Our carton plants still stack bundles of flat cartons on pallets by hand, and they can't keep staff for it.
We need a palletizing robot arm, complete with its gripper and control, at about 500 a year.

1. Carry 160 kg at the tool mount, gripper and load together. At least 50 kg of that must be load.
2. Handle loose-sheet bundles up to 1,000 x 550 x 250 mm, keep them level throughout, and leave them on 1,200 x 800 mm pallets.
3. Reach a conveyor 0.9 m high at 2.8 m from the robot's turning axis. At 2.0 m, serve heights from 0.15 to 2.4 m above the floor.
4. Swing a half turn each way at 130 degrees/s, and turn the load at 300 degrees/s.
5. Return to a taught place within 1 mm.
6. Stand, with its control, on 1.2 m square of floor, bolted down.
7. Weigh no more than 2.6 t in all, for our rigging.
8. Run on three-phase mains of 380 to 575 V, which differs by plant, and on air at 6 bar.
9. Offer the 125 mm bolt circle of ISO 9409-1, so that other grippers fit.
10. Work indoors in cardboard dust.
11. One fault must not defeat the emergency stop. If the control fails at full speed, mechanical stops must hold the swing and the arm.
12. Cost no more than EUR 45,000 to make.

We build machines from bought castings and plate. We have one gantry machine for long work and few skilled welders, and there is no budget for dies or press tools.

# The design

**What the load asks of the arm**

The bundle only has to move in space and turn about a vertical line, so four driven axes are enough. Two cases size the arm: full load at full reach, and the top of a stack 2.0 m away.

I choose a lower arm of 1,220 mm and a forearm of 1,300 mm. The shoulder stands 390 mm ahead of the turning axis, and the tool axis 255 mm beyond the wrist. With the arm almost straight (16 degrees left at the elbow), the reach is 390 + 2,495 + 255 = 3,140 mm.

The shoulder is 1,580 mm above the pedestal's foot. On the floor, the underside of the gripper would rise to only 2.23 m at 2.0 m out. A riser of 620 mm lifts that to 2.85 m.

**Keeping the bundle level without a motor**

A driven wrist axis would have to hold 160 x 9.81 x 0.255 = 400 Nm from the payload alone. It would also put another motor and reducer at the end of the arm. Two rods and a bell crank at the elbow keep the flange level by geometry instead. They cost castings and bearings, but save a servo axis, which serves the cost aim.

**Moving the forearm from the shoulder**

A drive at the elbow, with a 66 kg reducer and a 29 kg motor, would load the shoulder with 95 x 9.81 x 1.22 = 1.1 kNm. I put it at the shoulder, where it turns a 590 mm crank. A bowed link then pulls the forearm's tail.

The levelled load acts at the wrist pivot, so J3 holds about (160 + 70) x 9.81 x 1.30 = 2.9 kNm, with the wrist taken as 70 kg. Its drive is rated at 30 Nm x 171 x 0.8 = 4.1 kNm. At full reach the link lies only 16 degrees from the crank's line and carries 2.9 / (0.59 x sin 16) = 18 kN. The control therefore limits J2 and J3 together, so that the loop never folds flat.

**A spring in place of a bigger shoulder drive**

Payload, wrist and forearm hang about 340 kg on the elbow. With the arm level that is 4.1 kNm, and the weight of the links, lower arm and balancer can bring it to an estimated 6.9 kNm. The J2 reducer is rated at 3.1 kNm. One of twice the size would cost more and add mass to the turret.

Three nested compression springs, 36 N/mm together, pull between the elbow and a pin 260 mm above the shoulder. With the arm level they give 19 kN x 0.254 m = 4.8 kNm. The worst remainder is estimated at 2.4 kNm.

The spring can hangs on one side, 318 mm from the arm's middle, and so prises the elbow fork open. I answer with 20 mm front and back walls, a 40 mm crotch radius and shims that preload the fork. A self-aligning bearing between the arm and crank hubs lets both shoulder reducers share the tilt. The anchor pin's journal sees 20.5 kN x 20 mm / 2,650 mm3 = 155 MPa, so the pins are tempered 42CrMo4.

**Turning, with the cables in the middle**

J1 and J4 use hollow cycloidal reducers, so cables and air pass through the axes. Each motor stands beside its axis and drives a centre gear. J1's ratio is 35.61 x 124 / 28 = 158, so 130 degrees/s needs 3,420 rpm of a 4,000 rpm motor. J4's ratio is 71, and 300 degrees/s needs 3,550 rpm.

The spur gears come before the reducer, which divides their play. On J1, 0.2 mm at the wheel's pitch circle becomes 0.2 / 155 / 35.6 x 3,140 = 0.11 mm at full reach.

A fixed stop has width and would cost part of the full turn. I use a swinging pawl, which the turret's pin carries against a lug at either end, just past 180 degrees. In a runaway the 38.1 mm S355 pawl bends to absorb an estimated 10 kJ. Pawl, pin and block are then replaced.

**Holding loose sheets**

Suction would lift only the top sheet. Thirteen tines at 100 mm pitch carry the bundle from below. An air clamp presses on top, side paddles square it up, and a 660 mm pusher strips it off.

The clamp's 1,180 N and 50 kg on three tines give 560 N each. At the front screw that makes 560 x 295 / 3,240 = 51 MPa. Aluminium tines weigh about 15 kg together. Steel would add 29 kg, but the 105 kg gripper leaves only 55 kg for the load.

**What 500 a year does to the pieces**

- **Arms, turret, links and wrist:** ductile-iron sand castings. Patterns pay back at this volume, and welded boxes would need the welders we lack. Lower arm and forearm are cored, with 10 mm general walls. The long links are bored on the gantry machine.
- **Pedestal:** four identical grey-iron legs from one pattern, under a cast table. One large casting would need a large core and would close off the space for the control cabinet.
- **Riser and gripper frame:** flat cut plate and sawn sections, welded in jigs, so the welding stays simple.
- **Gears:** 16MnCr5, hobbed and case-hardened.
- **Pins, caps, sleeves and the tool flange:** turned.
- **Duct cover and cabinet:** laser-cut sheet and plate, folded where needed.

Reducers, servo motors, bearings, seals, cylinders and electrical units are bought, apart from the two circuit boards.

**Power, air and the stop circuit**

The 470 x 600 x 520 mm cabinet stands between the legs. A tapped transformer turns every plant's mains into 400 V. The cable trunk rises through J1 and branches to the motors. The wrist bundle follows the lower rod and passes through the hollow elbow and wrist shafts. Air and tool signals cross J4 in a rotary union with a slip ring.

Two stop channels each drop their own contactor and safe-torque-off input. Brakes are spring-applied.

**Putting it together and keeping it running**

1. Riser, base plate, legs and table are bolted up, then the J1 reducer and turret.
2. Lower arm, crank, link and forearm are closed in a jig and hoisted between the turret's cheeks. The shoulder reducers enter from outside.
3. Wrist, levelling rods and the balancer, which is closed in a press, follow.
4. Cabinet, gripper and harness come last.

With the arm upright, two M10 screws in the can's head take the spring load off the pins for service. The taper-bearing pivots are greased from outside.

**Check against the brief**

The arm's energy-absorbing stops called for below aren't in the model that follows yet. They, the buyer's answer on level, the costing, the sums for anchors and breaker, and the tests of clamp, swing stop and stop circuit hold up its release.

| Need | Verdict |
|---|---|
| 160 kg, of which 50 kg load | Met on holding torque: J2 2.4 of 3.1 kNm, J3 2.9 of 4.1 kNm; 55 kg left for load. Masses are partly estimates |
| Bundle size, level, left on the pallet | Size: met, with 1,150 mm between open paddles, about 650 mm on the tines, 286 mm under the clamp. Level: met while it is carried, since the rods match the arms at 1,220 and 1,300 mm. Setting down: to be tested, since loose sheets tip as they slide off the tines. Level is missed there: with 52 mm below it, a 550 mm bundle tips by asin(52 / 275) = 11 degrees, and by more if it is shorter or if the screw heads keep clear of the stack. Will the buyer accept that? |
| Reach and heights | Met: 3,140 mm at most. With the tines' tops at 0.9 m the wrist is 554 mm below the shoulder, which leaves 390 + √(2,495² - 554²) + 255 = 3,078 mm against 2,800; at 2.0 m out, below 0.15 m and up to 2.85 m |
| Half turn each way, speeds | Met by the drives; at full reach J1 needs an estimated 1.1 s to reach full speed. With a bundle, the swing's speed stays open until the clamp's pull test sets it |
| 1 mm repeatability | To be tested |
| 1.2 m square | Met: 1,040 mm. Bolted down: the foot has eight holes for M20 anchors, but their load from the arm and the swing stop has to be worked out |
| 2.6 t | To be weighed: 2,345 kg, partly estimated, leaves 255 kg for the arm's new stops and the castings behind them |
| Mains and air | Voltage: met. The transformer is tapped from 380 to 575 V. The breaker ahead of it sees the plant's full voltage, so it is rated for 690 V, where one for 400 V would fall short by 175 V. At 380 V it carries 10,500 / (1.73 x 380) = 16 A, its full rating, before the transformer's losses. Current is therefore open: the breaker's trip curve has to be checked against the cycle and the cabinet's heat, or a larger one fitted. Air: met, with the regulator and the cylinders' forces set for 6 bar |
| Tool mount | Met: ten M10 on 125 mm, and an 80 mm recess, 8 mm deep, that centres a standard spigot. With the 63 mm bore alone, such a gripper would need an adapter. The flange is 33 mm thick, so its screw heads lie 33 - 14 - 10 = 9 mm deep, below the recess; in 25 mm they would stand 7 mm into it. The dowels have an M6 thread and can be drawn for grippers without holes for them. The rotary union's 22 mm stem stands 12 + 198 - 168 = 42 mm out of the flange, so a gripper needs a bore for it. For one without, the union must be lifted out of the wrist and its tube held by shorter screws; air and signals then need another way |
| Dust | Gaskets, filters and seals are in place; to be tested |
| Single stop fault | Two monitored channels; to be tested together with the operator box, pendant and fence, which belong to the cell and aren't part of this design |
| Stops at full speed | Swing: by calculation only, to be tested. J2 forward: missed. Its buffers hold rated torque and a slow jog, but not a runaway. J2 backward: missed too, on softer rubber buffers. J3: missed. Its buffers end only the elbow's travel, and no stop stands at the ends of J3's own range. J2, J3 and the elbow need energy-absorbing stops at both ends, sized for the runaway's energy, which has to be worked out, and stopping the arm before the drive loop or the levelling rods fold or the balancer runs out of travel; the castings behind them may grow |
| EUR 45,000 | Not costed: the parts list has to be priced before release. The linkage, spring and shared leg pattern serve it |

Two weak spots remain in the gripper. The paddles don't reach bundles narrower than about 900 mm, which the clamp alone must hold. Full swing at full reach pulls 55 kg outward with 55 x 2.27² x 3.14 = 890 N, and wider bundles too can slide off the tines' open tips, so the control may swing a bundle only as fast as a pull test on the clamp allows. Each tine's root, with its screw heads, is 52 mm deep, so a bundle drops at least that far wherever the root stands over the stack.

design.py (build123d, millimetres) builds the pieces and their assembly, and ends with product, the parts list, where each made piece names the folder of its shop programs. Its other words: bodies: what moves as one, the first standing still; joins: how the copies of a body hold; joints: a tree, each at 0 in the pose drawn; stops: copies that meet at the end of a range; loops: pins that close a linkage; couples: gears, screws, belts and cables; followers: pushed along until they touch; springs: their two ends; order: each copy with the way it comes from, and how far; show: about six seconds of the product at work; stands: false if it is held, hung or bolted down; mounted: what a wall, door or bench holds; pushed: stays until it is moved on; carries: the load of its use; yearly: how many are made in a year; spec: the ratings, loads, sizes and flows of such a product; drives: what moves each axis; tools: tool points with their payload; unit: two parts of one bought reducer or screw; harnesses: wires and cables with their ends, holds and runs, cut to length. Part 1 of 6:

FILE: design.py
"""Four-axis palletizing robot for 160 kg, with its controller in the pedestal, on a riser and with a fork gripper."""

import math
from bisect import bisect
from collections import defaultdict, namedtuple
from contextlib import contextmanager
from functools import cache

from build123d import *


Screws = namedtuple("Screws", "size length grip places head", defaults=["Cap"])
Bearing = namedtuple("Bearing", "bore outer width")
Taper = namedtuple("Taper", "bore outer width cup")
Reducer = namedtuple("Reducer", "flange thick body depth carrier hollow ratio")
Motor = namedtuple("Motor", "square length pilot shaft reach key screws tip")
Gearing = namedtuple("Gearing", "module pinion wheel width bore pilot bearing screws")
Spring = namedtuple("Spring", "wire outer coils free steps hand")
Device = namedtuple("Device", "size at screws ports neck")
Port = namedtuple("Port", "at poles pitch rows", defaults=[1])
CUT, UP, DOWN, LEFT, RIGHT = Mode.SUBTRACT, (0, 0, 1), (0, 0, -1), (0, -1, 0), (0, 1, 0)
FLIP = Rot(180, 0, 0)


def polar(length, angle, start=(0, 0)):
    return start[0] + length * math.cos(math.radians(angle)), start[1] + length * math.sin(math.radians(angle))


def across(point, y, side):
    """A place on a pivot at (x, z), looking to the robot's left (-1) or right (1)."""
    return Pos(point[0], y, point[1]) * Rot(-90 * side, 0, 0)


def circle(d, angles, z=0, start=0):
    angles = [start + k * 360 / angles for k in range(angles)] if isinstance(angles, int) else angles
    return tuple(Pos(*polar(d / 2, a), z) for a in angles)


def grid(xs, ys, z=0):
    return tuple(Pos(x, y, z) for x in xs for y in ys)


def under(places):
    return tuple(at * FLIP for at in places)


# Shop
PITCH = {3: 0.5, 4: 0.7, 5: 0.8, 6: 1, 8: 1.25, 10: 1.5, 12: 1.75, 16: 2, 20: 2.5}
CLEAR = {3: 3.4, 4: 4.5, 5: 5.5, 6: 6.6, 8: 9, 10: 11, 12: 13.5, 16: 17.5, 20: 22}
HEAD = {3: (5.5, 2.5), 4: (7, 3), 5: (8.5, 4), 6: (10, 5), 8: (13, 6), 10: (16, 8), 12: (18, 10), 16: (24, 14), 20: (30, 17)}
BUTTON = {5: (9.5, 3), 6: (10.5, 4)}
DRAFT, STOCK, WALL, BLEND, LEAD, PRINT = 1.2, 3, 10, 8, 1, 45
SLIP, SEAT, PRESS, SHIM = 0.05, 0.01, 0.08, 1
GREASE_PORT = 10
RING_GAP, RING_ROOM = 2.4, 4  # for O-rings of 3 mm cord: 20% squeeze, 74% fill

RISER_H, SHOULDER_H, SHOULDER_OUT = 620, 1580, 390
LOWER_ARM, FOREARM, CRANK, WRIST_OUT, WRIST_DROP = 1220, 1300, 590, 255, 168
REAR_LEG, REAR_ANGLE, FRONT_LEG, FRONT_ANGLE, ANCHOR_H = 580, 28, 530, 150, 260
LEAN, DROOP = 9, 11
ARM_Y, AXIS_Z = -50, RISER_H + SHOULDER_H
ORIGIN, SHOULDER, ANCHOR = (0, 0), (-SHOULDER_OUT, 0), (-SHOULDER_OUT, ANCHOR_H)
ARM_END, CRANK_END, FOREARM_END = (LOWER_ARM, 0), (CRANK, 0), (-FOREARM, 0)
REAR_TIP, FRONT_TIP, HORN = polar(REAR_LEG, REAR_ANGLE), polar(FRONT_LEG, FRONT_ANGLE), polar(REAR_LEG, REAR_ANGLE, SHOULDER)
ELBOW = polar(LOWER_ARM, 90 + LEAN, SHOULDER)
WRIST = polar(-FOREARM, DROOP, ELBOW)

# Riser and pedestal
BASE, BASE_T, RISER_TOP_T, RISER_FOOT_T, RISER_WALL_T, RISER_INSET = 1040, 31, 25, 19.05, 7.94, 10
RISER_WALL_W, RISER_WALL_H = BASE - 2 * RISER_INSET - RISER_WALL_T, RISER_H - RISER_TOP_T - RISER_FOOT_T
BASE_SCREWS = Screws(20, 55, BASE_T, grid((-475, 475), (-215, 215), BASE_T) + grid((-215, 215), (-475, 475), BASE_T))
ANCHORS, HAND_HOLE = grid((-445, 445), (-430, -270, 270, 430), RISER_FOOT_T), (220, 200)  # eight M20 in the floor, reached through the side walls
HAND_HOLES = tuple(Pos(-RISER_WALL_T / 2, 0) * at for at in grid((-350, 350), (150,)))
TABLE, TABLE_T, TABLE_CORNER, TABLE_H, TABLE_SEAT, TABLE_PARTING = 780, 60, 50, 1040, 15, 40
LEG_H, LEG_HALF, LEG_FOOT_T, LEG_ANGLES = TABLE_H - BASE_T, 78, 25, (45, 135, 225, 315)
LEG_ROWS = [(10, 455, 622), (540, 455, 622), (690, 447, 622), (800, 420, 616), (900, 372, 570), (LEG_H + STOCK, 295, 514)]  # height, inside, nose
FOOT_SCREWS = Screws(16, 50, LEG_FOOT_T, grid((455, 545), (-99, 99), LEG_FOOT_T))
TABLE_SCREWS = Screws(16, 65, 40, grid((360, 440), (-42, 42), 40))  # their heads lie below the stop block's seat
LEG_DOWEL, BASE_DOWELS, FOOT_DOWELS, HEAD_DOWELS = (12, 40), grid((-475, 475), (0,)), grid((500,), (-102, 102)), (Pos(470, 0),)  # in H7 holes
BASE_SLOT = (16, 12.05)  # the riser's second dowel only clocks the base plate, in a slot that points at the first
DIAMOND_D, DIAMOND_H, DIAMOND_LAND, DIAMOND_W = 11.95, 15, 3, 9  # the head of each foot's second pin, which only clocks the leg
DIAMOND_SHANK, DIAMOND_FIT = (14, 30), 0.03  # r6 in an H7 hole, and trapped between the riser's top and the foot
POCKET_HOLES = Screws(16, 0, 0, grid((-130, 130), (-345, 345), TABLE_T) + grid((-345, 345), (-130, 130), TABLE_T))  # for the fork-lift pockets in transport
LIMIT_HOLES = Screws(10, 12, 0, tuple(at for d in (600, 660) for at in circle(d, [side + a for side in range(0, 360, 90) for a in (-12, 0, 12)], TABLE_T)))  # for switches that limit the swing
GUARD_D, GUARD_H = 476, 90
GUARD_SCREWS = Screws(8, 25, 10, circle(424, 4, 10, 45))
GAUGE_AT, GAUGE_BLOCK, GAUGE_SCREWS = Pos(256, 0, TABLE_T), (25.4, 76, 25.4), Screws(6, 35, 25.4, grid((0,), (-26, 26), 25.4))  # the zeroing fixture rests against it
# The swing stop holds J1's peak torque with 100 MPa in the pawl. A runaway at full speed, reach and load brings 10 kJ: the pawl bends over a lug
# by about 24 degrees at 20 kNm, with up to 200 kN on the pin; pawl, pin and block are then renewed
STOP_ANGLE, STOP_SEAT, STOP_SEAT_X, STOP_FLOOR, STOP_GAP, STOP_BUFFER = 135, (140, 270, 3), -140, (5, 39), 114, (20, 30, 8)
PAWL_AT, PAWL_Z, PAWL_L, PAWL_ROOT, PAWL_W, PAWL_TIP, PAWL_HUB, PAWL_T, PAWL_SWING = 462, 42, 218, 95, 70, 22, 96, 38.1, 14.6
PAWL_BUSH, PAWL_STUB, PAWL_WASHER, BUSH_FLANGE = Bearing(60, 65, 38), 40.5, Bearing(18, 68, 6), 2
STOP_AT = Rot(0, 0, STOP_ANGLE) * Pos(PAWL_AT, 0, TABLE_T - STOP_SEAT[2])
STOP_SCREWS = Screws(20, 50, 20, grid((-177,), (-58, 58), 20) + grid((-117,), (-104, 104), 20))
STOP_BUFFERS = tuple(across((-52, PAWL_T / 2), side * PAWL_W / 2, side) for side in (-1, 1))
PAWL_SCREW = Screws(16, 30, PAWL_WASHER.width, (Pos(0, 0, PAWL_WASHER.width),))
STOP_PIN, STOP_PIN_D, STOP_PIN_L, STOP_PIN_SEAT, KNOCK_OUT = polar(280, STOP_ANGLE - 180), 50, 108, 56, 9  # its end passes 7 above the block's floor
BATTERY_AT, BATTERY_SCREWS = Pos(350, 0, 0) * FLIP, Screws(6, 16, 4, grid((0,), (-72, 72), 4))

# Drives
J1, J2, J3, J4 = (Reducer(440, 30, 380, 110, 330, 96, 35.61), Reducer(325, 25, 280, 100, 240, 70, 171),
                  Reducer(370, 30, 320, 110, 280, 70, 171), Reducer(222, 45, 182, 65, 150, 42, 32.54))
BIG_MOTOR = Motor(174, 280, 114.3, 35, 79, (10, 8, 50), Screws(12, 35, 18, circle(200, 4, 18, 45)), 12)  # 174 flange, 114.3 pilot
SMALL_MOTOR = Motor(130, 175, 110, 24, 44, (8, 7, 25), Screws(8, 25, 12, circle(145, 4, 12, 45)), 8)  # 130 flange, 110 pilot
MOTOR_SHOULDER, MOTOR_PILOT_H, ENCODER_H, END_BELL = 8, 5, 45, 48
J1_GEARS = Gearing(2.5, 28, 124, 25, 96, 110, Bearing(120, 150, 16), Screws(8, 25, 16, circle(152, 6, 16)))
J4_GEARS = Gearing(1.5, 44, 96, 16, 42, 54, Bearing(50, 65, 7), Screws(5, 16, 10, circle(72, 4, 10)))
J1_FACE, J1_GEAR_Z, J1_DECK, J1_MOTOR_Z, J1_MOTOR_ANGLE = -385, -372, -305, -232, 63
J4_FACE, J4_GEAR_Z, J4_DECK, J4_MOTOR_Z, J4_MOTOR_ANGLE = -70, -57, -12, 0, 90
CASE_SPIGOT, CARRIER_SPIGOT, GEAR_GAP, SUN_TOP = 8, 6, 4, 13
J2_Y, J3_Y, LEFT_CHEEK, RIGHT_CHEEK, PLATE_T, PLATE_BOSS, PLATE_BORE = -155, 215, (-205, -130), (190, 270), 20, 32, 70
J1_CASE_SCREWS = Screws(12, 55, 28, circle(410, [a for a in range(0, 360, 15) if abs(a - J1_MOTOR_ANGLE) > 20], 28))  # the pinion takes 3 of the 24 places
J1_CARRIER_SCREWS = Screws(16, 70, TABLE_T - TABLE_SEAT, under(circle(250, 12, -J1.depth - TABLE_T + TABLE_SEAT)))
J4_CASE_SCREWS = Screws(10, 50, 34, under(circle(201, 6, -34)))
J4_CARRIER_SCREWS = Screws(10, 30, 14, under(circle(94, [gap + a for gap in (75, 195, 315) for a in (-30, 0, 30)], -J4.depth - 14)))
RING_SCREWS = {J2: Screws(12, 65, J2.thick + PLATE_T, circle(304, 16, J2.thick + PLATE_T, 11.25)), J3: Screws(12, 70, J3.thick + PLATE_T, circle(345, 24, J3.thick + PLATE_T, 7.5))}
HUB_SCREWS = {r: Screws(16, r.depth + 20, r.depth, circle(r.carrier - 56, [gap + a for gap in (60, 180, 300) for a in (-20, 0, 20)]) + circle(r.carrier - 120, 3, start=60)) for r in (J2, J3)}
# Between lower arm and crank, so that both reducers share the tilt from the balancer and the swing; it aligns itself as the cheeks flex, and its outer ring floats in an F7 bore
HUB_BEARING, HUB_SEAT, HUB_BORE, HUB_SHOULDER, HUB_RACE, HUB_BEARING_Y, HUB_FLOAT = Bearing(80, 140, 40), 80.02, 140.06, 91, 128, 23, 1
PLATE_NIPPLES = Screws(GREASE_PORT, 10, 0, circle(212, (0, 180), PLATE_BOSS))  # each grease room has a nipple and a plug
TURRET_NIPPLES = Screws(GREASE_PORT, 10, 0, circle(260, (-20, 170), J1_DECK - 4))
WRIST_NIPPLES = Screws(GREASE_PORT, 10, 0, circle(126, (200, 320), J4_DECK - 4))
GREASE_WAYS = {J1: Pos(85, 0), J4: Rot(0, 0, 15) * Pos(47, 0)}  # on J1 and J4 that plug is the vent; old grease leaves through the carrier and a drain below it
INPUT_D, PLANET_D, INPUT_L = 52, 84, 73
TUBE_D, TUBE_BORE, TUBE_L, TUBE_RUN, TUBE_COLLAR, TUBE_STEP, TUBE_FLANGE_T = 88, 76.2, 435, 250, (106, 6), (92.5, 0.5), 9.53  # the step under the collar closes the O-ring's gland
TUBE_GRIP = TUBE_COLLAR[1] + TUBE_FLANGE_T
TUBE_SCREWS = Screws(6, 25, TUBE_GRIP, circle(116, 4, TUBE_GRIP, J1_MOTOR_ANGLE + 45))
WRIST_TUBE_FLANGE, WRIST_TUBE_SCREWS = (60, 4), Screws(4, 16, 8, circle(50, 3, 8, 60))
TUBE_SEAL, WRIST_TUBE_SEAL = Bearing(85, 110, 12), Bearing(36, 50, 7)
O_RINGS = {"Motor": 120, "J1": J1.body + 5, "J2 plate": J2.carrier + 26, "J3 plate": J3.carrier + 26, "J2 hub": J2.carrier - 22, "J3 hub": J3.carrier - 22,
           "Table": 206, "Tube": TUBE_D, "J4": J4.body - 5, "Drain": 12, "Wrist tube": WRIST_TUBE_SEAL.bore}
FLANGE_D, FLANGE_T, FLANGE_BORE, FLANGE_CIRCLE = 160, 33, 63, 125  # outside and bolt circle of ISO 9409-1-125, with ten M10 and two dowels
RECESS_D, RECESS_H = 80, 8  # it centres a gripper's spigot, in H7; the flange's own screw heads lie deeper
TOOL_DOWELS, DOWEL_D, DOWEL_HOLE, DOWEL_OUT = circle(FLANGE_CIRCLE, 2), 10, 10.1, 12
BACKLASH, KEYWAY, WRIST_TUBE_BORE, DRAIN_D = 0.1, 3.3, 25, 6.5
J1_DRAIN, J4_DRAIN = GREASE_WAYS[J1] * FLIP, GREASE_WAYS[J4] * Pos(FLANGE_D / 2 - GREASE_WAYS[J4].position.length, 0, FLANGE_T - 13) * Rot(0, 90, 0)
UNION_D, UNION_H, UNION_STEM, UNION_FLATS, UNION_L = 40, 78, 22, 19, 198  # the rotary union's stem runs down the wrist tube, and the gripper turns it by its flats
UNION_PORTS = tuple(Pos(UNION_D / 2 + 8, 0, z) * Rot(0, 90, 0) for z in (38, 62))

# Pivots: bearings
ROD_BEARING, LINK_BEARING, BELL_BEARING, ARM_BEARING = Taper(30, 55, 20, 16), Taper(40, 68, 19, 14.5), Taper(50, 80, 24, 19), Taper(60, 95, 27, 21)  # ISO 355
ROD_SEAL, LINK_SEAL, BELL_SEAL, ARM_SEAL, SHAFT_SEAL = Bearing(40, 50, 7), Bearing(50, 68, 8), Bearing(45, 55, 6), Bearing(75, 95, 10), Bearing(60, 85, 8)
# The elbow's packs are chosen to spring the fork 0.6 apart, so that the balancer's pull leaves its bearings preloaded
SHIMS = {"Rod": (45, 55), "Link": (55, 68), "Arm": (85, 95)}  # these pairs stand face to face, and a pack behind the cup sets the preload; the bell crank's pack lies between its cones
BOSS_T, EYE_D, EYE_GAP, EYE_TOP, EYE_SEAT, END_PLATE_T, CAP_T, SEAL_LIP = 46, 88, 3, 72, 12, 5, 7, 2
EYE_MIDDLE, PIN_END = EYE_SEAT + ROD_BEARING.width, EYE_SEAT + 2 * ROD_BEARING.width
END_SCREW = Screws(12, 25, END_PLATE_T + 1, (Pos(0, 0, END_PLATE_T),))
ROD_CAP_SCREWS = Screws(5, 16, CAP_T, circle(70, 3, CAP_T), "Button")
LINK_CAP_SCREWS = Screws(6, 16, CAP_T, circle(92, 4, CAP_T, 45), "Button")
ARM_CAP_SCREWS = Screws(6, 16, CAP_T, circle(115, 4, CAP_T), "Button")
BELL_CAP_SCREWS = Screws(6, 25, 13, circle(108, 4, 13), "Button")
CAP_NIPPLE = Screws(6, 6, 0, (Pos(0, 0, CAP_T),))
JOURNAL_SCREWS = Screws(12, 35, 16, circle(130, 8, 16))
LINK_EYE, LINK_GAP, LINK_SHOULDER, LINK_FACE = 35, 38, 48, 74  # from the middle plane
ELBOW_HUB, ELBOW_GAP, ELBOW_FACE, ARM_SPIGOT = 77, 81, 150, 9
ELBOW_SHOULDER = ELBOW_FACE - ARM_SPIGOT - SHIM - ARM_BEARING.width
ELBOW_RELIEF = (ARM_SEAL.bore + 1, 6)  # at the far end of the forearm's bore, which one pass of the boring head then finishes
WRIST_HUB, WRIST_GAP, WRIST_FACES, WRIST_SHOULDER, OUTLET_Y, SLEEVE_WINDOW, SLEEVE_BORE = 50, 53, (105, 181), 68, 98, 44, 82.55
SLEEVE_AT = WRIST_SHOULDER + ARM_BEARING.width + SHIM
SLEEVE_L, WINDOW_Z = WRIST_FACES[1] - ARM_SPIGOT - SLEEVE_AT, OUTLET_Y - ARM_Y - SLEEVE_AT - 8
SHAFT_BORE, SHAFT_WINDOW, LINER_WALL, LINER_NOSE, ELBOW_WINDOW, WRIST_WINDOW = 34.925, (70, 30), 2.5, 10, 90, 56
NUT_D, NUT_T, NUT_ROOM, TAB_WASHER, TAB_SLOT = 70, 11, (90, 12), Bearing(50, 74, 1.25), (6.35, 22.6)  # KM 10 and MB 10; the room takes the nut's socket; the slot's width and floor
COLLAR, COLLAR_FLAT, BORE_PLUG_L, ANCHOR_SHANK, ANCHOR_WASHER = 3, 38.5, 7, 42, Bearing(14, 58, 6)
HORN_Y, ANCHOR_Y, WRIST_HORN_Y, BELL_TOP = -262, 236, -141, -290
BELL_Y = HORN_Y + BOSS_T
BELL_SEAT, BELL_WEB, BELL_HUB_D, ELBOW_LUG_D, WRIST_LUG_D = BELL_Y - 10, 6, 216, 188, 138
BELL_SPACER = Bearing(BELL_BEARING.bore + 0.1, 62, BELL_WEB)
ELBOW_NIPPLES = tuple(Pos(LOWER_ARM + ELBOW_LUG_D / 2 - 1.5, ARM_Y + side * 102, 0) * Rot(0, 90, 0) for side in (-1, 1))  # each opens between a seal and its bearing
WRIST_LUG_NIPPLES = grid((0,), (ARM_Y - 69, ARM_Y + 69), WRIST_LUG_D / 2)
BELL_NIPPLE = Pos(0, BELL_SEAT - BELL_BEARING.width - BELL_WEB / 2, -BELL_HUB_D / 2) * FLIP

# Cast links: x along the link, y from and to, z from and to, corner radius
LOWER_ROWS = [(20, -119, 19, -128, 170, 20), (160, -120, 20, -106, 172, 20), (360, -122, 22, -44, 172, 20), (730, -125, 25, -42, 172, 20),
              (960, -194, 94, -68, 148, 20), (1100, -196, 96, -83, 112, 20), (LOWER_ARM, -196, 96, -88, 88, 20)]
FOREARM_ROWS = [(x, ARM_Y - half, ARM_Y + half, low, high, 18) for x, half, low, high in (
    (-FOREARM, 46, -59, 59), (-1130, 49, -66, 66), (-950, 53, -26, 114), (-600, 60, 52, 204), (-330, 68, 86, 262), (-150, 72, 22, 282),
    (0, 72, -62, 285), (150, 72, 2, 272), (300, 71, 26, 216), (450, 70, -14, 132), (CRANK, 70, -52, 54))]
CRANK_ROWS = [(90, 46, 150, -150, 30, 12), (220, 26, 122, -150, -22, 12), (330, -58, 50, -138, -30, 12), (430, -112, 22, -104, 4, 12), (500, -120, 20, -78, 36, 12), (CRANK, -120, 20, -54, 54, 12)]
BEAM_ROWS = [(-340, -199, -136, 70, 178, 10), (-170, -212, -146, 62, 178, 10), (120, -256, -190, 58, 178, 10)]
FORK_START, FORK_WALL, CROTCH_R = LOWER_ROWS[4][0], 20, 40  # the balancer prises the lower arm's fork open: its front and back walls are thicker, and its crotch is well rounded
LOWER_HUB, CRANK_HUB, HUB_WEB = (356, -125, 25), (390, 36, 184), 40  # diameter, y from and to
ARM_OPENINGS, ROOT_OPENING, ARM_OPENING_D, FOREARM_OPENINGS = (410, 595, 780), Pos(250, ARM_Y) * Rot(0, 0, 90), 62, tuple(Pos(x, ARM_Y, z) * Rot(0, -13, 0) for x, z in ((-1060, 12), (-760, 92), (-495, 150)))
LINK_BOW, LINK_DEPTH, RIM, CRANK_FORK, TAIL_FORK = 215, 130, 14, 120, 95
NECK_LUG = (-1185, -1150, 56, 80)
ARM_BUFFERS = Screws(8, 12, 0, grid((920,), (ARM_Y - 30, ARM_Y + 30), 162) + under(grid((855, 930), (ARM_Y,), -72)))
NOSE = Pos(SHOULDER[0], 0, 0) * Rot(0, -10, 0) * Pos(-130, ARM_Y, -223)
TURRET_BUFFERS = Screws(8, 12, 0, tuple(NOSE * at for at in grid((0,), (-30, 30))))
HEEL_BUFFERS = Screws(8, 12, 0, tuple(at * Rot(0, -90, 0) for at in grid((-137,), (ARM_Y - 30, ARM_Y + 30), -190)))  # they meet the web between the cheeks
TURRET_D, TURRET_FLANGE_T, POST = 570, 30, (72, 168)
LEFT_WEB, RIGHT_WEB = (LEFT_CHEEK[0] + 5, LEFT_CHEEK[1] - 4), (RIGHT_CHEEK[0] + 4, RIGHT_CHEEK[1] - 25)
GUSSET, TIE_T, CHEEK_TIES = (216, 241), 20, ((112.5, 250, -280), (127.5, 278, -215))  # ribs between the reducer's screws tie the right cheek to the dome: angle, reach, top
CHEEK_HOLES = Screws(6, 10, 0, tuple(across((x, -322), RIGHT_WEB[1], 1) for x in range(-250, -149, 20)))  # for the user's cable saddles
MARK, MARK_SCREW = (14, 30, 3.04), Screws(6, 12, 3.04, (Pos(0, 7, 3.04),), "Button")  # two scribed tabs for sighting J1's zero, short enough to pass over the pawl
MARKS = tuple(across((x, J1_FACE + 4), HORN_Y - 4, -1) for x in (-25, 25))
WITNESS, WITNESS_ANGLE, SCRIBE, TOE = (10, 24, 0.76), 171, 0.3, (193, 54)  # scribed plates that face each other across each axis at its zero
MARK_LINE, WITNESS_LINE = (-14, 0), (-11, 11)
HOOD_H, HOOD_SCREWS = 86, Screws(6, 16, 6, circle(188, 4, 6, 45), "Button")

# Balancer, along its axis from the elbow
CAN_D, CAN_WALL, CAN_HONE, CAN_TOP, CAN_L, CAN_END_T, CAN_SPIGOT = 228.6, 12.7, 0.1, 100, 700, 22, 4
CAN_BORE, CAN_Y, BALANCER_L = CAN_D - 2 * (CAN_WALL - CAN_HONE), ANCHOR_Y + EYE_MIDDLE, math.dist(ELBOW, ANCHOR)
CAN_SCREWS = Screws(6, 35, CAN_END_T, circle(CAN_D - CAN_WALL, 8, CAN_END_T, 22.5))
CAN_HEAD_D, CAN_CROWN_D = CAN_D + 4, 196  # between them the head's back is milled flat for the screws
PISTON_Z, PISTON_T, PISTON_BOSS, PISTON_ROD_D, ROD_END = 112, 18, 44, 34.925, 90
PISTON_ROD_L = round(BALANCER_L - ROD_END - PISTON_Z - PISTON_BOSS)
PISTON_AT = BALANCER_L - ROD_END - PISTON_ROD_L - PISTON_BOSS
PISTON_SCREW, ROD_STUD = Screws(20, 55, 22, (Pos(0, 0, -22) * FLIP,)), Screws(20, 30, 0, (Pos(),))
# 36 N/mm together, 8.8 to 20.5 kN, 53 or more short of solid, as EN 13906 asks; each is centred by its steps on the piston and the can's end, where a sleeve keeps the two slender ones from buckling
OUTER_SPRING, MIDDLE_SPRING, INNER_SPRING = Spring(19, 198, 12.5, 920, (0, 7), "right"), Spring(14, 146, 16.5, 897, (5, 10), "left"), Spring(11, 112, 21.5, 865, (10, 17), "right")
SPRINGS = {"Outer spring": OUTER_SPRING, "Middle spring": MIDDLE_SPRING, "Inner spring": INNER_SPRING}
# The piston stays clear of the sleeves' ends even when the arm has squeezed the nose's buffers to half their height
OUTER_SLEEVE, INNER_SLEEVE, GUIDE_RING = Bearing(150, 156, 300), Bearing(78, 86, 270), Bearing(CAN_BORE - 5.4, CAN_BORE - 0.4, 10)
SLEEVE_SEAT, SLEEVE_PLAY = (1.5, 16), 0.4  # each is bored out by so much and so deep, and slips over its spigot
SLEEVE_FLANGE, SLEEVE_GROWTH, SPRING_SEAT_T = (8, 3), 1.2, OUTER_SPRING.steps[1]  # its flange lies under a steel seat, which the next spring holds down; it has room to grow up to 80 C
SPRING_L = round(CAN_TOP + CAN_L - CAN_SPIGOT - PISTON_AT - PISTON_T, 2)
ROD_BUSH, WIPER = Bearing(35.1, 42, 43), Bearing(35, 45, 7)  # the bush's bore closes by the press fit
CAN_END_L, CAN_NIPPLE = ROD_BUSH.width + WIPER.width, Pos(0, 31, CAN_END_T)
JACK_HOLES = Screws(10, 10, 0, circle(176, 2, CAN_END_T + STOCK))  # with the arm upright, two screws in place of the plugs take the springs' load off the pins

# Cable ways
TRUNK_D, BUNDLE_D, BRANCH_D = 30, 18, 15
CLAMP_SCREWS, TRUNK_SCREWS = Screws(6, 45, 36, grid((0,), (-17, 17), 36)), Screws(6, 60, 52, grid((0,), (-26, 26), 52))
ROD_FACE, BELL_RIB = HORN_Y - EYE_TOP, -334
ROD_CLAMPS = tuple(across(at, ROD_FACE + 2, -1) * Rot(0, 0, turn) for at, turn in (((250, -28), 14), ((610, 0), 0), ((970, -28), -14)))
BELL_CLAMP = Rot(0, -REAR_ANGLE, 0) * across((320, 40), BELL_RIB, -1) * Rot(0, 0, 12)
POST_CLAMPS = tuple(across(at, HORN_Y + 2, -1) * Rot(0, 0, turn) for at, turn in (((104, -185), 50), ((128, 20), 80)))
CHEEK_CLAMPS = (across((-225, -275), LEFT_WEB[0], -1), across((-225, -275), RIGHT_WEB[1], 1))
STAY_AT, STAY_T, STAY_FOOT, STAY_TIP = Rot(0, 0, 10) * Pos(112, 0, J1_DECK - 4), 3.04, (60, 30), (-80, 95)
STAY_SCREWS, STAY_SLOT, STAY_SLOTS = Screws(6, 16, STAY_T, grid((-18, 18), (-19,), STAY_T)), (14, 5), grid((-68, -48), (80,))  # for ties round the user's lines
DUCT, DUCT_T, DUCT_SPACER = across(ORIGIN, HORN_Y + 2, -1), 1.9, 45
DUCT_X, DUCT_Z, DUCT_LIP, DUCT_RELIEF = (-150, 70, 172), (-335, -240, -25), 40, 12
DUCT_SCREWS = Screws(6, 10, DUCT_T, (Pos(150, -300, DUCT_T), Pos(90, -50, DUCT_T)), "Button")
CLIP_GRIP = WALL + 0.2
FOREARM_CLIPS = tuple(Pos(x, ARM_Y, z) * Rot(0, -slope, 0) * Pos(0, 0, CLIP_GRIP) for x, z, slope in ((-686, 35.9, 12), (-990, -36.35, 16)))  # inside, by the lower openings
CLIP_SCREW, CLIP_EYE = Screws(6, 16, CLIP_GRIP, (Pos(0, 0, -CLIP_GRIP) * FLIP,), "Button"), Pos(0, 0, 20) * Rot(0, -90, 0)
WRIST_OUTLET = Pos(0, OUTLET_Y, 0) * Rot(0, -45, 0) * Pos(0, 0, 74)

# Controller, from the middle of its floor
CABINET_W, CABINET_D, CABINET_H, CABINET_FOOT, FLOOR_T, SHELL_T, PANEL_T, BEND_R = 470, 600, 520, 40, 3.04, 1.9, 6.35, 3
FLOOR_LIP, ROOF_LIP, PORT_H, GASKET, GASKET_FREE = 30, 32, 12, 1.4, 2
COVER_GRIP = SHELL_T + GASKET
CABINET_SCREWS = Screws(8, 16, FLOOR_T, grid((-CABINET_W / 2 - 17, CABINET_W / 2 + 17), (-150, 150), FLOOR_T - CABINET_FOOT))
BACK, FRONT = across(ORIGIN, CABINET_D / 2, -1), across(ORIGIN, -CABINET_D / 2 - PANEL_T, -1)
SIDES, OUTSIDE = [Rot(0, 0, turn) * across(ORIGIN, -CABINET_W / 2, -1) for turn in (-90, 90)], BACK * Pos(0, 0, -PANEL_T) * Rot(0, 180, 0)
DOOR_SCREWS = Screws(6, 12, COVER_GRIP, grid((-210, 210), (30, 260, 490), COVER_GRIP), "Button")
SIDE_ROW, SIDE_DROP, FLOOR_SCREW = (-220, 0, 220), 20, (6, 16, 5)
SIDE_SCREWS = Screws(6, 16, COVER_GRIP, grid(SIDE_ROW, (-SIDE_DROP, CABINET_H - SIDE_DROP), COVER_GRIP), "Button")
DOOR_PANEL, DOOR_VENTS, DOOR_FILTER = (-20, 190, 40, 480), Pos(-90, CABINET_H / 2), (140, 400, 8)
HANDLES, HANDLE_SCREWS = grid((50,), (70, 450), SHELL_T + FLOOR_T), Screws(5, 16, SHELL_T + FLOOR_T, under(grid((-50, 50), (0,), -SHELL_T - FLOOR_T)))
EARTH_SCREWS = Screws(6, 10, 2, grid((-200,), (40, 75, 110, 145, 180), 2), "Button")
STRAP_SCREWS = EARTH_SCREWS._replace(places=(OUTSIDE * Pos(50, 80, 2) * Rot(0, 0, -90), Pos(-50, 420, 2 - CABINET_FOOT) * Rot(0, 0, -90)))  # from the cabinet to the pedestal


def fitted(size, at, xs, ys, screw=(5, 10, 5), neck=None, **ports):
    """A bought unit on its screws; its terminals (x, y, poles, pitch) stand on its top, or on a neck (x from and to, y from and to) that passes through the panel."""
    return Device(size, at, Screws(*screw, grid(xs, ys, screw[2])), {name: p if isinstance(p, Port) else Port(Pos(*p[:2], size[2] + PORT_H), *p[2:]) for name, p in ports.items()}, neck)


def inward(x, y, *poles):
    return Port(Pos(x, y, -20) * FLIP, *poles)


TRANSFORMER = fitted((300, 170, 250), Pos(0, -170), (-138, 138), (-65, 65), FLOOR_SCREW, earth=(-100, 0, 1, 12), primary=(-55, 0, 3, 12), secondary=(20, 0, 3, 12), control=(85, 0, 2, 12))
AMPLIFIER = fitted((300, 130, 220), Pos(0, 30), (-140, 140), (-50, 50), FLOOR_SCREW, supply=(-100, 40, 3, 10), earth=(-115, 0, 1, 10), resistor=(100, -40, 2, 10), link=(20, -40, 5, 5), enable=(-30, -40, 3, 5),
                   **{f"J{k + 1}": (48 * k - 45, 40, 4, 10) for k in range(4)})
RESISTOR = fitted((130, 280, 130), OUTSIDE * Pos(60, 238), (-50, 50), (-132, 132), neck=(-38, 38, -42, -18), leads=inward(-18, -30, 2, 10), control=inward(18, -30, 4, 6))
SUPPLY = fitted((50, 160, 125), Pos(-195, 30), (0,), (-72, 72), FLOOR_SCREW, mains=(0, -45, 2, 8), low=(0, 0, 2, 8), minus=(0, 22, 1, 8), earth=(0, 45, 1, 8))
BREAKER = fitted((75, 130, 70), BACK * Pos(-175, 400), (0,), (-57, 57), line=(0, -35, 3, 18), load=(0, 35, 3, 18))
CONTACTORS = [fitted((55, 110, 90), BACK * Pos(x, 110), (0,), (-47, 47), upper=(0, 28, 3, 14), coil=(0, 0, 6, 8), lower=(0, -28, 3, 14)) for x in (-90, 10)]
FAN = fitted((120, 120, 38), BACK * Pos(150, 66), (-52.5, 52.5), (-52.5, 52.5), (4, 45, 38))  # it blows in through a filter, and the air leaves through another behind the door's slots
FAN_FILTER = fitted((156, 120, 16), OUTSIDE * Pos(-150, 66), (-70, 70), (0,))
SOCKET = fitted((56, 140, 28), OUTSIDE * Pos(-170, 200), (-18, 18), (-62, 62), neck=(-17, 17, -50, 50), motors=inward(0, -33, 4, 7, 4), brakes=inward(0, 0, 5, 6, 2), signals=inward(0, 33, 5, 4.5, 6))
AIR_UNIT = fitted((70, 150, 60), OUTSIDE * Pos(-60, 208), (0,), (-67, 67), neck=(-20, 20, -10, 10), inlet=(0, -22, 1, 14), outlet=(0, 22, 1, 14), coils=inward(0, 0, 5, 6))
STOP_BUTTON, PENDANT, CELL, MAINS_GLAND, BATTERY_GLAND = (OUTSIDE * Pos(x, z) for x, z in ((105, 478), (105, 415), (57, 445), (175, 230), (-190, 460)))
TRUNK_CLAMP = OUTSIDE * Pos(-170, 400, DUCT_SPACER) * Rot(0, 0, 90)
BOARD_T, BOARD_SPACER = 1.6, 10
MAIN_BOARD, STOP_BOARD = (fitted((w, 100, BOARD_T), BACK * Pos(x, z, BOARD_SPACER), (6 - w / 2, 0, w / 2 - 6), (-44, 44), (3, 6, BOARD_T)) for w, x, z in ((150, 45, 430), (210, -5, 310)))

# Gripper, from the middle of the tool flange
ADAPTER_T, BEAM_W, BEAM_H, BEAM_WALL, WING_T, PANEL = 19.05, 50.8, 101.6, 6.35, 12.7, 4.76
TOOL_SCREWS = Screws(10, 35, ADAPTER_T, under(circle(FLANGE_CIRCLE, [a for a in range(0, 360, 30) if a % 180], -ADAPTER_T)))
CROSS_Y, SIDE_X, SIDE_ENDS, WING_Y = 120, 400, (-440, 460), 350
BEAM_Z, BEAM_LOW = -ADAPTER_T - BEAM_H / 2, -ADAPTER_T - BEAM_H
# The press and 50 kg on three tines alone bend each with 50 MPa at its front screw
TINES, TINE_PITCH, TINE_W, TINE_H, TINE_ENDS, TINE_Z, TINE_BEVEL = 13, 100, 19.05, 44, (-630, 235), -578, 20
TINE_HEEL, TINE_WAIST, TINE_TIP, TINE_FLAT = 19, (310, 22), 12, Pos(-TINE_W / 2, 0) * Plane.YZ.location
TINE_BAR_H, TINE_BAR_L, POST_Y = 38.1, 1250, SIDE_ENDS[0] - BEAM_W / 2
POST_L, TRUSS_H = -TINE_Z - TINE_BAR_H - ADAPTER_T, 380
TINE_PLACES = grid([(k - TINES // 2) * TINE_PITCH for k in range(TINES)], (0,))
TINE_SCREWS = Screws(8, 60, TINE_H, under(grid((0,), (-13, 13), -TINE_H)))
SLIDE_L, SLIDE_H, SLIDE_CAP, CARRIAGE_L, CARRIAGE_H, PUSH = 880, 50, 35, 150, 18, 660
SLIDE_Y = sum(SIDE_ENDS) / 2
SLIDE_SCREWS = Screws(6, 60, SLIDE_H + 4, under(grid((-12, 12), (-422, 422), -SLIDE_H - 4)))
PUSHER_Z, PUSHER_W, PUSHER_H, PUSHER_T, PUSHER_R, PUSHER_BACK = BEAM_LOW - SLIDE_H - CARRIAGE_H, 870, 386, 6.35, 10, 105
PUSHER_LIP, PUSHER_NOTCH, RIB_X, RIB_W, RIB_H = CARRIAGE_L / 2, (700, 140), 360, 45, 335
PUSHER_SCREWS = Screws(6, 16, PUSHER_T, under(grid((-12, 12), (-50, 50), -PUSHER_T)))
PRESS_BORE, PRESS_W, PRESS_D, PRESS_L, PRESS_GUIDES, PRESS_STROKE = 50, 148, 64, 320, (-55, 55), 275  # it clamps loads 12 to 285 thick
PRESS_AT, PAD, PAD_PLACES = Pos(0, -CROSS_Y - (BEAM_W + PRESS_D) / 2, -265), (40, 440, 6), under(grid((-70, 70), (20,)))
PRESS_SCREWS = Screws(6, 70, PRESS_D, tuple(across((x, z), -PRESS_D / 2, -1) for x in (-33, 33) for z in (165, 225)))
PRESS_PLATE_SCREWS = Screws(6, 16, PANEL, under(grid((-22, 22), (-14, 14), -16 - PANEL)), "Button")
SWING, SWING_BAR_D, SWING_L, PADDLE_X, PADDLE_Z = (715, -175), 25.4, 2 * WING_Y - WING_T - 4, -135, (-385, -185)
SWING_FLOAT = 2.5  # end play each way at the front pivot, for the welded frame's scatter
BUSH_D, ROTARY_D, ROTARY_L, ROTARY_SCREWS = 18, 100, 120, Screws(8, 25, 12, grid((-44, 44), (-44, 44), 12))
SWING_BUSH, SWING_PIVOT = Bearing(16, BUSH_D, WING_T), Screws(12, 18, 0, (FLIP,))
SWING_SCREWS = Screws(6, 20, WING_T, under(circle(48, 4, -2 * WING_T - 2)))
VALVES = fitted((260, 50, 60), across((0, BEAM_Z - 20), CROSS_Y + BEAM_W / 2, 1), (-122, 122), (0,),
                **{f"{name} {s}": (s * x, y, count, 10) for s in (-1, 1) for name, x, y, count in
                   (("paddle air", 48, -12, 2), ("paddle switch", 24, -12, 1), ("barrier", 8, -12, 1), ("pusher air", 98, 12, 2), ("pusher switch", 74, 12, 1))},
                **{name: Port(Pos(x, 25 + PORT_H, 35) * Rot(-90, 0, 0), count, pitch) for name, x, count, pitch in
                   (("air", -12, 1, 14), ("bus", 12, 1, 14), ("press air", 70, 2, 10), ("press switch", 95, 1, 10))})
SENSORS, SENSOR_SCREWS = tuple(across((x, BEAM_Z - 20), CROSS_Y + BEAM_W / 2, 1) for x in (-250, 250)), Screws(4, 20, 14, grid((0,), (-12, 12), 14))  # they look down between the tines and see the load


# Shapes that many pieces share


def outline(*corners):
    """A face through corners (x, y) or (x, y, radius)."""
    face = Face(Wire.make_polygon([(c[0], c[1], 0) for c in corners]))
    if face.normal_at().Z < 0:
        return outline(*corners[::-1])
    for x, y, radius in (c for c in corners if len(c) > 2 and c[2]):
        face = face.fillet_2d(radius, [face.vertices().sort_by_distance((x, y, 0))[0]])
    return face


def disc(d, at=ORIGIN):
    return Pos(*at) * Face(Wire.make_circle(d / 2))


def oblong(x0, x1, y0, y1, radius=0):
    return outline((x0, y0, radius), (x1, y0, radius), (x1, y1, radius), (x0, y1, radius))


def half(*corners):
    """The half section of a turned piece through (diameter, z), (diameter, z, chamfer) or (diameter, z, -radius)."""
    spots, points = [Vector(c[0] / 2, 0, c[1]) for c in corners], []
    sizes = [c[2] if len(c) > 2 else 0 for c in corners]
    for k, (spot, size) in enumerate(zip(spots, sizes)):
        near = (spots[k - 1], spots[(k + 1) % len(spots)])
        points += [spot + (other - spot).normalized() * size for other in near] if size > 0 else [spot]
    face = Face(Wire.make_polygon(points))
    for spot, size in zip(spots, sizes):
        face = face.fillet_2d(-size, [face.vertices().sort_by_distance(spot)[0]]) if size < 0 else face
    return face


def rod(d, z0, z1, at=Pos()):
    return at * Pos(0, 0, z0) * Solid.make_cylinder(d / 2, z1 - z0)


def drafted(shape, z0, z1, edge=4, parting=None):
    """The shape from z0 to z1, widest at the parting, with draft and rounded edges."""
    parting = (z0 + z1) / 2 if parting is None else min(max(parting, z0), z1)
    with BuildPart() as block:
        for end in (z for z in (z0, z1) if z != parting):
            way = Vector(0, 0, end - parting)
            side = Solid.extrude_taper(Pos(0, 0, parting) * (shape if end > parting else -shape), way, DRAFT)
            add(side.fillet(edge, side.faces().sort_by(Axis((0, 0, 0), way))[-1].edges()) if edge else side)
    return block.part.solid()


def slab(shape, y0, y1, edge=4, parting=None):
    """The same for an outline (x, z) seen from the robot's side."""
    return Rot(90, 0, 0) * drafted(shape, -y1, -y0, edge, None if parting is None else -parting)


def flowing(rows, count=24):
    """Rows at even steps, on curves through the given ones that never overshoot."""
    rates = [[(v - u) / (b[0] - a[0]) for u, v in zip(a, b)] for a, b in zip(rows, rows[1:])]
    slopes = [rates[0], *([2 * p * q / (p + q) if p * q > 0 else 0 for p, q in zip(a, b)] for a, b in zip(rates, rates[1:])), rates[-1]]
    for i in range(count):
        x = rows[0][0] + i * (rows[-1][0] - rows[0][0]) / (count - 1)
        k = min(bisect([r[0] for r in rows], x), len(rows) - 1) - 1
        h = rows[k + 1][0] - rows[k][0]
        t = (x - rows[k][0]) / h
        yield [(1 + 2 * t) * (1 - t) ** 2 * a + t * (1 - t) ** 2 * h * p + t * t * (3 - 2 * t) * b + t * t * (t - 1) * h * q for a, b, p, q in zip(rows[k], rows[k + 1], slopes[k], slopes[k + 1])]


def girder(rows, wall=0, count=24):
    """A box girder lofted along x, with draft from its middle plane; with wall, the room inside it."""
    sections, rows = [], list(flowing(rows, count))
    for k, row in enumerate(rows):
        a, b = rows[max(k - 1, 0)], rows[min(k + 1, count - 1)]
        y0, y1, z0, z1 = (row[i] + way * wall * math.hypot(1, (b[i] - a[i]) / (b[0] - a[0])) for i, way in ((1, 1), (2, -1), (3, 1), (4, -1)))
        mid, lean, r = (y0 + y1) / 2, (y1 - y0) / 2 * math.tan(math.radians(1.5 * DRAFT)), max(row[5] - wall, 6)
        sections.append(Plane.YZ.offset(row[0]) * outline((mid, z0), (y1, z0 + lean, r), (y1, z1 - lean, r), (mid, z1), (y0, z1 - lean, r), (y0, z0 + lean, r)).outer_wire())
    return Solid.make_loft(sections)


def tapped(screws, at=Pos(), through=0):
    """The tapped holes for these screws: blind, or through that thickness."""
    d, top = screws.size, -screws.grip
    if through:
        return [rod(d, top - through, top, at * place) for place in screws.places]
    core, end = round(d - PITCH[d] + 0.01, 1), -screws.length - 2 * PITCH[d]
    floor = end - 2 * PITCH[d]
    hole = Solid.revolve(half((0, top), (d, top), (d, end), (core, end), (core, floor), (0, floor - 0.182 * core)), 360, Axis.Z)
    return [at * place * hole for place in screws.places]


def cleared(screws, at=Pos(), sunk=0):
    """Their clearance holes, with counterbores of that depth."""
    holes = [rod(CLEAR[screws.size], -screws.grip, 0, at * place) for place in screws.places]
    return holes + [rod(HEAD[screws.size][0] + 2, 0, sunk, at * place) for place in screws.places if sunk]


def bored(at, face, *steps):
    """What the mill takes from a boss: its face, then bores (diameter, depth), the first with a lead-in."""
    corners, top = [(0, STOCK + 2), (face, STOCK + 2), (face, 0)], 0
    for d, depth in steps:
        corners += [(d, -top) if top else (d, 0, LEAD), (d, -depth)]
        top = depth
    return at * Solid.revolve(half(*corners, (0, -top)), 360, Axis.Z)


def grease_way(at, depth):
    """A hole of that depth whose mouth is tapped for a nipple or plug."""
    return [rod(GREASE_PORT, -13, 0, at), rod(GREASE_PORT - PITCH[GREASE_PORT], -depth, 0, at)]


def dowel_holes(spots, z0, z1):
    return [rod(LEG_DOWEL[0], z0, z1, at) for at in spots]


def cored(d, point, y0, y1):
    """The core for a bore across a link."""
    return rod(d - 2 * STOCK - 2, 0, y1 - y0, across(point, y0, 1))


def toothed(module, teeth):
    """An involute spur gear's outline, 20 degrees, with a tooth on +x."""
    pitch = module * teeth / 2
    base, root, tip = pitch * math.cos(math.radians(20)), pitch - 1.25 * module, pitch + module
    involute = lambda r: math.degrees(math.tan(a := math.acos(min(base / r, 1))) - a)
    wide = lambda r: 90 / teeth - math.degrees(BACKLASH / 2 / pitch) + involute(pitch) - involute(r)
    low, edges = max(base, root), []
    for k in range(teeth):
        at = lambda r, side, n=k: polar(r, n * 360 / teeth + side * wide(r))
        for side in (-1, 1):
            edges.append(Edge.make_three_point_arc(at(low, side), at((low + tip) / 2, side), at(tip, side)))
            edges += [Edge.make_line(at(root, side), at(low, side))] if low > root else []
        edges += [Edge.make_line(at(tip, -1), at(tip, 1)), Edge.make_line(at(root, 1), at(root, -1, k + 1))]
    return Face(Wire(edges))


def centres(gears):
    return gears.module * (gears.pinion + gears.wheel) / 2


def keyway(motor, z0, z1):
    """In a hub, to DIN 6885."""
    return Pos(0, -motor.key[0] / 2, z0) * Solid.make_box(motor.shaft / 2 + KEYWAY, motor.key[0], z1 - z0)


def ring_groove(d, z, way):
    """For an O-ring of 3 mm cord and that bore, in a face at z whose metal lies that way."""
    outer, floor = d - 1 + 2 * RING_ROOM, z + RING_GAP * way
    return Solid.revolve(half((d - 1, z), (outer, z), (outer, floor), (d - 1, floor)), 360, Axis.Z)


def ring_recess(tube):
    """Diameter and depth of the counterbore for an O-ring round that tube, under its flange."""
    return tube + 2 * RING_GAP, RING_ROOM


def box_section(w, h):
    return oblong(-w / 2, w / 2, -h / 2, h / 2) - oblong(BEAM_WALL - w / 2, w / 2 - BEAM_WALL, BEAM_WALL - h / 2, h / 2 - BEAM_WALL)

J1_AT, J2_AT, J3_AT, J4_AXIS = Pos(0, 0, J1_FACE), across(SHOULDER, J2_Y, -1), across(SHOULDER, J3_Y, 1), Pos(-WRIST_OUT, 0, 0)
J4_AT = J4_AXIS * Pos(0, 0, J4_FACE)
J1_MOTOR_AT = Rot(0, 0, J1_MOTOR_ANGLE) * Pos(centres(J1_GEARS), 0, J1_MOTOR_Z)
J4_MOTOR_AT = J4_AXIS * Rot(0, 0, J4_MOTOR_ANGLE) * Pos(centres(J4_GEARS), 0, J4_MOTOR_Z)
HOOD_AT = Rot(0, -REAR_ANGLE, 0) * across(ORIGIN, BELL_TOP, -1)


# Riser and pedestal


@cache
def make_riser_foot():
    with BuildPart() as foot:
        with BuildSketch():
            RectangleRounded(BASE, BASE, 10)
            RectangleRounded(BASE - 240, BASE - 240, 40, mode=CUT)
        extrude(amount=RISER_FOOT_T)
        with Locations(*ANCHORS):
            Hole(CLEAR[20] / 2)
    return foot.part


@cache
def make_riser_wall():
    with BuildPart() as wall:
        with BuildSketch():
            Rectangle(RISER_WALL_W, RISER_WALL_H, align=(Align.CENTER, Align.MIN))
        extrude(amount=RISER_WALL_T)
    return wall.part


@cache
def make_riser_side():
    with BuildPart() as wall:
        add(make_riser_wall())
        with BuildSketch(), Locations(*HAND_HOLES):
            RectangleRounded(*HAND_HOLE, 50)
        extrude(amount=RISER_WALL_T, mode=CUT)
    return wall.part


@cache
def make_riser_top():
    with BuildPart() as top:
        with BuildSketch():
            RectangleRounded(BASE, BASE, 10)
            RectangleRounded(BASE - 260, BASE - 260, 60, mode=CUT)
        extrude(amount=RISER_TOP_T)
        add(tapped(BASE_SCREWS, Pos(0, 0, RISER_TOP_T), RISER_TOP_T) + dowel_holes(BASE_DOWELS, 0, RISER_TOP_T), mode=CUT)
    return top.part


@cache
def make_base_plate():
    with BuildPart() as plate:
        with BuildSketch():
            RectangleRounded(BASE, BASE, 20)
        extrude(amount=BASE_T)
        add(cleared(BASE_SCREWS) + tapped(CABINET_SCREWS, cabinet := Pos(0, 0, BASE_T + CABINET_FOOT)) + tapped(STRAP_SCREWS, cabinet), mode=CUT)
        add(dowel_holes(BASE_DOWELS[:1], 0, BASE_T), mode=CUT)
        with BuildSketch(BASE_DOWELS[1]):
            SlotOverall(*BASE_SLOT)
        extrude(amount=BASE_T, mode=CUT)
        with PolarLocations(0, len(LEG_ANGLES), LEG_ANGLES[0]):
            add(tapped(FOOT_SCREWS, Pos(0, 0, BASE_T), BASE_T) + dowel_holes(FOOT_DOWELS[:1], 0, BASE_T), mode=CUT)
            add(rod(DIAMOND_SHANK[0], 0, BASE_T, FOOT_DOWELS[1]), mode=CUT)
    return plate.part


def leg_body(wall=0):
    sections, side, nose = [], LEG_HALF - wall, 18 - 0.4 * wall
    for z, inside, outside in flowing(LEG_ROWS, 30):
        x0, x1, r = inside + 1.15 * wall, outside - 1.1 * wall, 22 - wall
        flank = [(x0 + 3, side, r), (x1 - side + nose, side, r), (x1 - 1, nose, r)]
        sections.append(Pos(0, 0, z) * outline((x0, 0), *flank, (x1, 0), *[(x, -y, r) for x, y, r in flank[::-1]]).outer_wire())
    return Solid.make_loft(sections)


@cache
def leg_skin():
    with BuildPart() as skin:
        add(leg_body())
        add(drafted(outline((425, -122, 20), (570, -122, 20), (655, -30, 20), (655, 30, 20), (570, 122, 20), (425, 122, 20)), -STOCK, LEG_FOOT_T, 4, -STOCK))
        fillet(skin.edges(Select.NEW), BLEND)
    return skin.part


@cache
def leg_core():
    with BuildPart() as core:
        add(leg_body(WALL))
        with Locations((450, 0, 20)):
            Box(500, 300, LEG_H - 48, align=(Align.CENTER, Align.CENTER, Align.MIN), mode=Mode.INTERSECT)
        add([rod(100, -PRINT, 40, Pos(530, 0)), rod(56, LEG_H - 40, LEG_H + PRINT, Pos(400, 0))])
    return core.part


@cache
def make_leg():
    with BuildPart() as leg:
        add(leg_skin())
        add(leg_core(), mode=CUT)
        add([rod(500, -10, 0, Pos(500, 0)), rod(500, LEG_H, LEG_H + 10, Pos(400, 0))], mode=CUT)
        add(cleared(FOOT_SCREWS) + tapped(TABLE_SCREWS, Pos(0, 0, LEG_H), 28), mode=CUT)
        add(dowel_holes(FOOT_DOWELS, 0, LEG_FOOT_T) + dowel_holes(HEAD_DOWELS, LEG_H - 28, LEG_H), mode=CUT)
    return leg.part


@cache
def table_skin():
    a, b = TABLE / 2, TABLE / 2 - TABLE_CORNER
    with BuildPart() as skin:
        add(drafted(outline(*[(x, y, 20) for x, y in ((a, b), (b, a), (-b, a), (-a, b), (-a, -b), (-b, -a), (b, -a), (a, -b))]), 2, TABLE_T, 5, TABLE_PARTING))
        add(drafted(disc(310), -STOCK, 8, 0, 8))
        fillet(skin.edges(Select.NEW), 2)
        with PolarLocations(0, len(LEG_ANGLES), LEG_ANGLES[0]):
            add(drafted(outline((290, -82, 15), (452, -82, 15), (508, -24, 15), (508, 24, 15), (452, 82, 15), (290, 82, 15)), -STOCK, 8, 0, 8))
            fillet(skin.edges(Select.NEW), 2)
        with PolarLocations(0, 4):
            add(drafted(outline((175, -85, 20), (315, -165, 20), (315, 165, 20), (175, 85, 20)), 2, TABLE_T - 24, 8, 2), mode=CUT)
    return skin.part


def table_core():
    return rod(TUBE_D + 8, -PRINT, TABLE_T + PRINT)


@cache
def make_table():
    top = Pos(0, 0, TABLE_T)
    with BuildPart() as table:
        add(table_skin())
        add([table_core(), rod(2 * TABLE, -2 * STOCK, 0)], mode=CUT)
        with BuildSketch(STOP_AT * Pos(STOP_SEAT_X, 0)):
            RectangleRounded(*STOP_SEAT[:2], 9.5)
        extrude(amount=STOP_SEAT[2], mode=CUT)
        add(bored(top, J1.carrier + 10, (J1.carrier, TABLE_SEAT), (TUBE_SEAL.outer, TABLE_SEAT + TUBE_SEAL.width)), mode=CUT)
        add(cleared(J1_CARRIER_SCREWS, Pos(0, 0, TABLE_T - TABLE_SEAT + J1.depth)) + tapped(GUARD_SCREWS, top) + tapped(STOP_SCREWS, STOP_AT) + tapped(GAUGE_SCREWS, GAUGE_AT), mode=CUT)
        add(tapped(POCKET_HOLES, through=TABLE_T) + tapped(BATTERY_SCREWS, Pos(0, 0, 2) * BATTERY_AT) + tapped(LIMIT_HOLES) + grease_way(J1_DRAIN, TABLE_T), mode=CUT)
        with PolarLocations(0, len(LEG_ANGLES), LEG_ANGLES[0]):
            add(cleared(TABLE_SCREWS, sunk=20) + dowel_holes(HEAD_DOWELS, 0, TABLE_T), mode=CUT)
    return table.part


@cache
def guard_ring_skin():
    with BuildPart() as skin:
        revolve(half((GUARD_D - 78, 0), (GUARD_D - 4, 0), (GUARD_D, GUARD_H), (GUARD_D - 16, GUARD_H), (GUARD_D - 20, GUARD_SCREWS.grip, 4), (GUARD_D - 77, GUARD_SCREWS.grip)), Axis.Z)
    return skin.part


@cache
def make_guard_ring():
    with BuildPart() as ring:
        add(guard_ring_skin())
        add(cleared(GUARD_SCREWS), mode=CUT)
    return ring.part


@cache
def make_gauge_block():
    with BuildPart() as gauge:
        Box(*GAUGE_BLOCK, align=(Align.CENTER, Align.CENTER, Align.MIN))
        add(cleared(GAUGE_SCREWS), mode=CUT)
    return gauge.part


@cache
def stop_block_skin():
    (low, high), side = STOP_FLOOR, [(-208, 84, 20), (-146, 136, 20), (-52, 136, 20), (50, 34, 20)]
    with BuildPart() as skin:
        add(drafted(outline(*side, *[(x, -y, r) for x, y, r in side[::-1]]), low, high, 3, low))
        add(drafted(outline(*(foot := [(-205, 82, 18), (-146, 131, 18), (-74, 131, 12)]), *[(x, -y, r) for x, y, r in foot[::-1]]), -STOCK, low, 0, low))
        for s in (-1, 1):
            add(drafted(outline((-82, s * STOP_GAP / 2, 14), (15, s * STOP_GAP / 2, 8), (-55, s * 127, 12), (-82, s * 127, 12)), high - 2, PAWL_Z + PAWL_STUB, 3, high - 2))
            fillet(skin.edges(Select.NEW), 4)
        add(drafted(disc(PAWL_BUSH.outer + 22), high - 2, PAWL_Z + STOCK, 0, high - 2))
        fillet(skin.edges(Select.NEW), 3)
        add(drafted(disc(PAWL_BUSH.bore + 8), PAWL_Z + STOCK, PAWL_Z + PAWL_STUB + STOCK, 0, PAWL_Z + STOCK))
    return skin.part
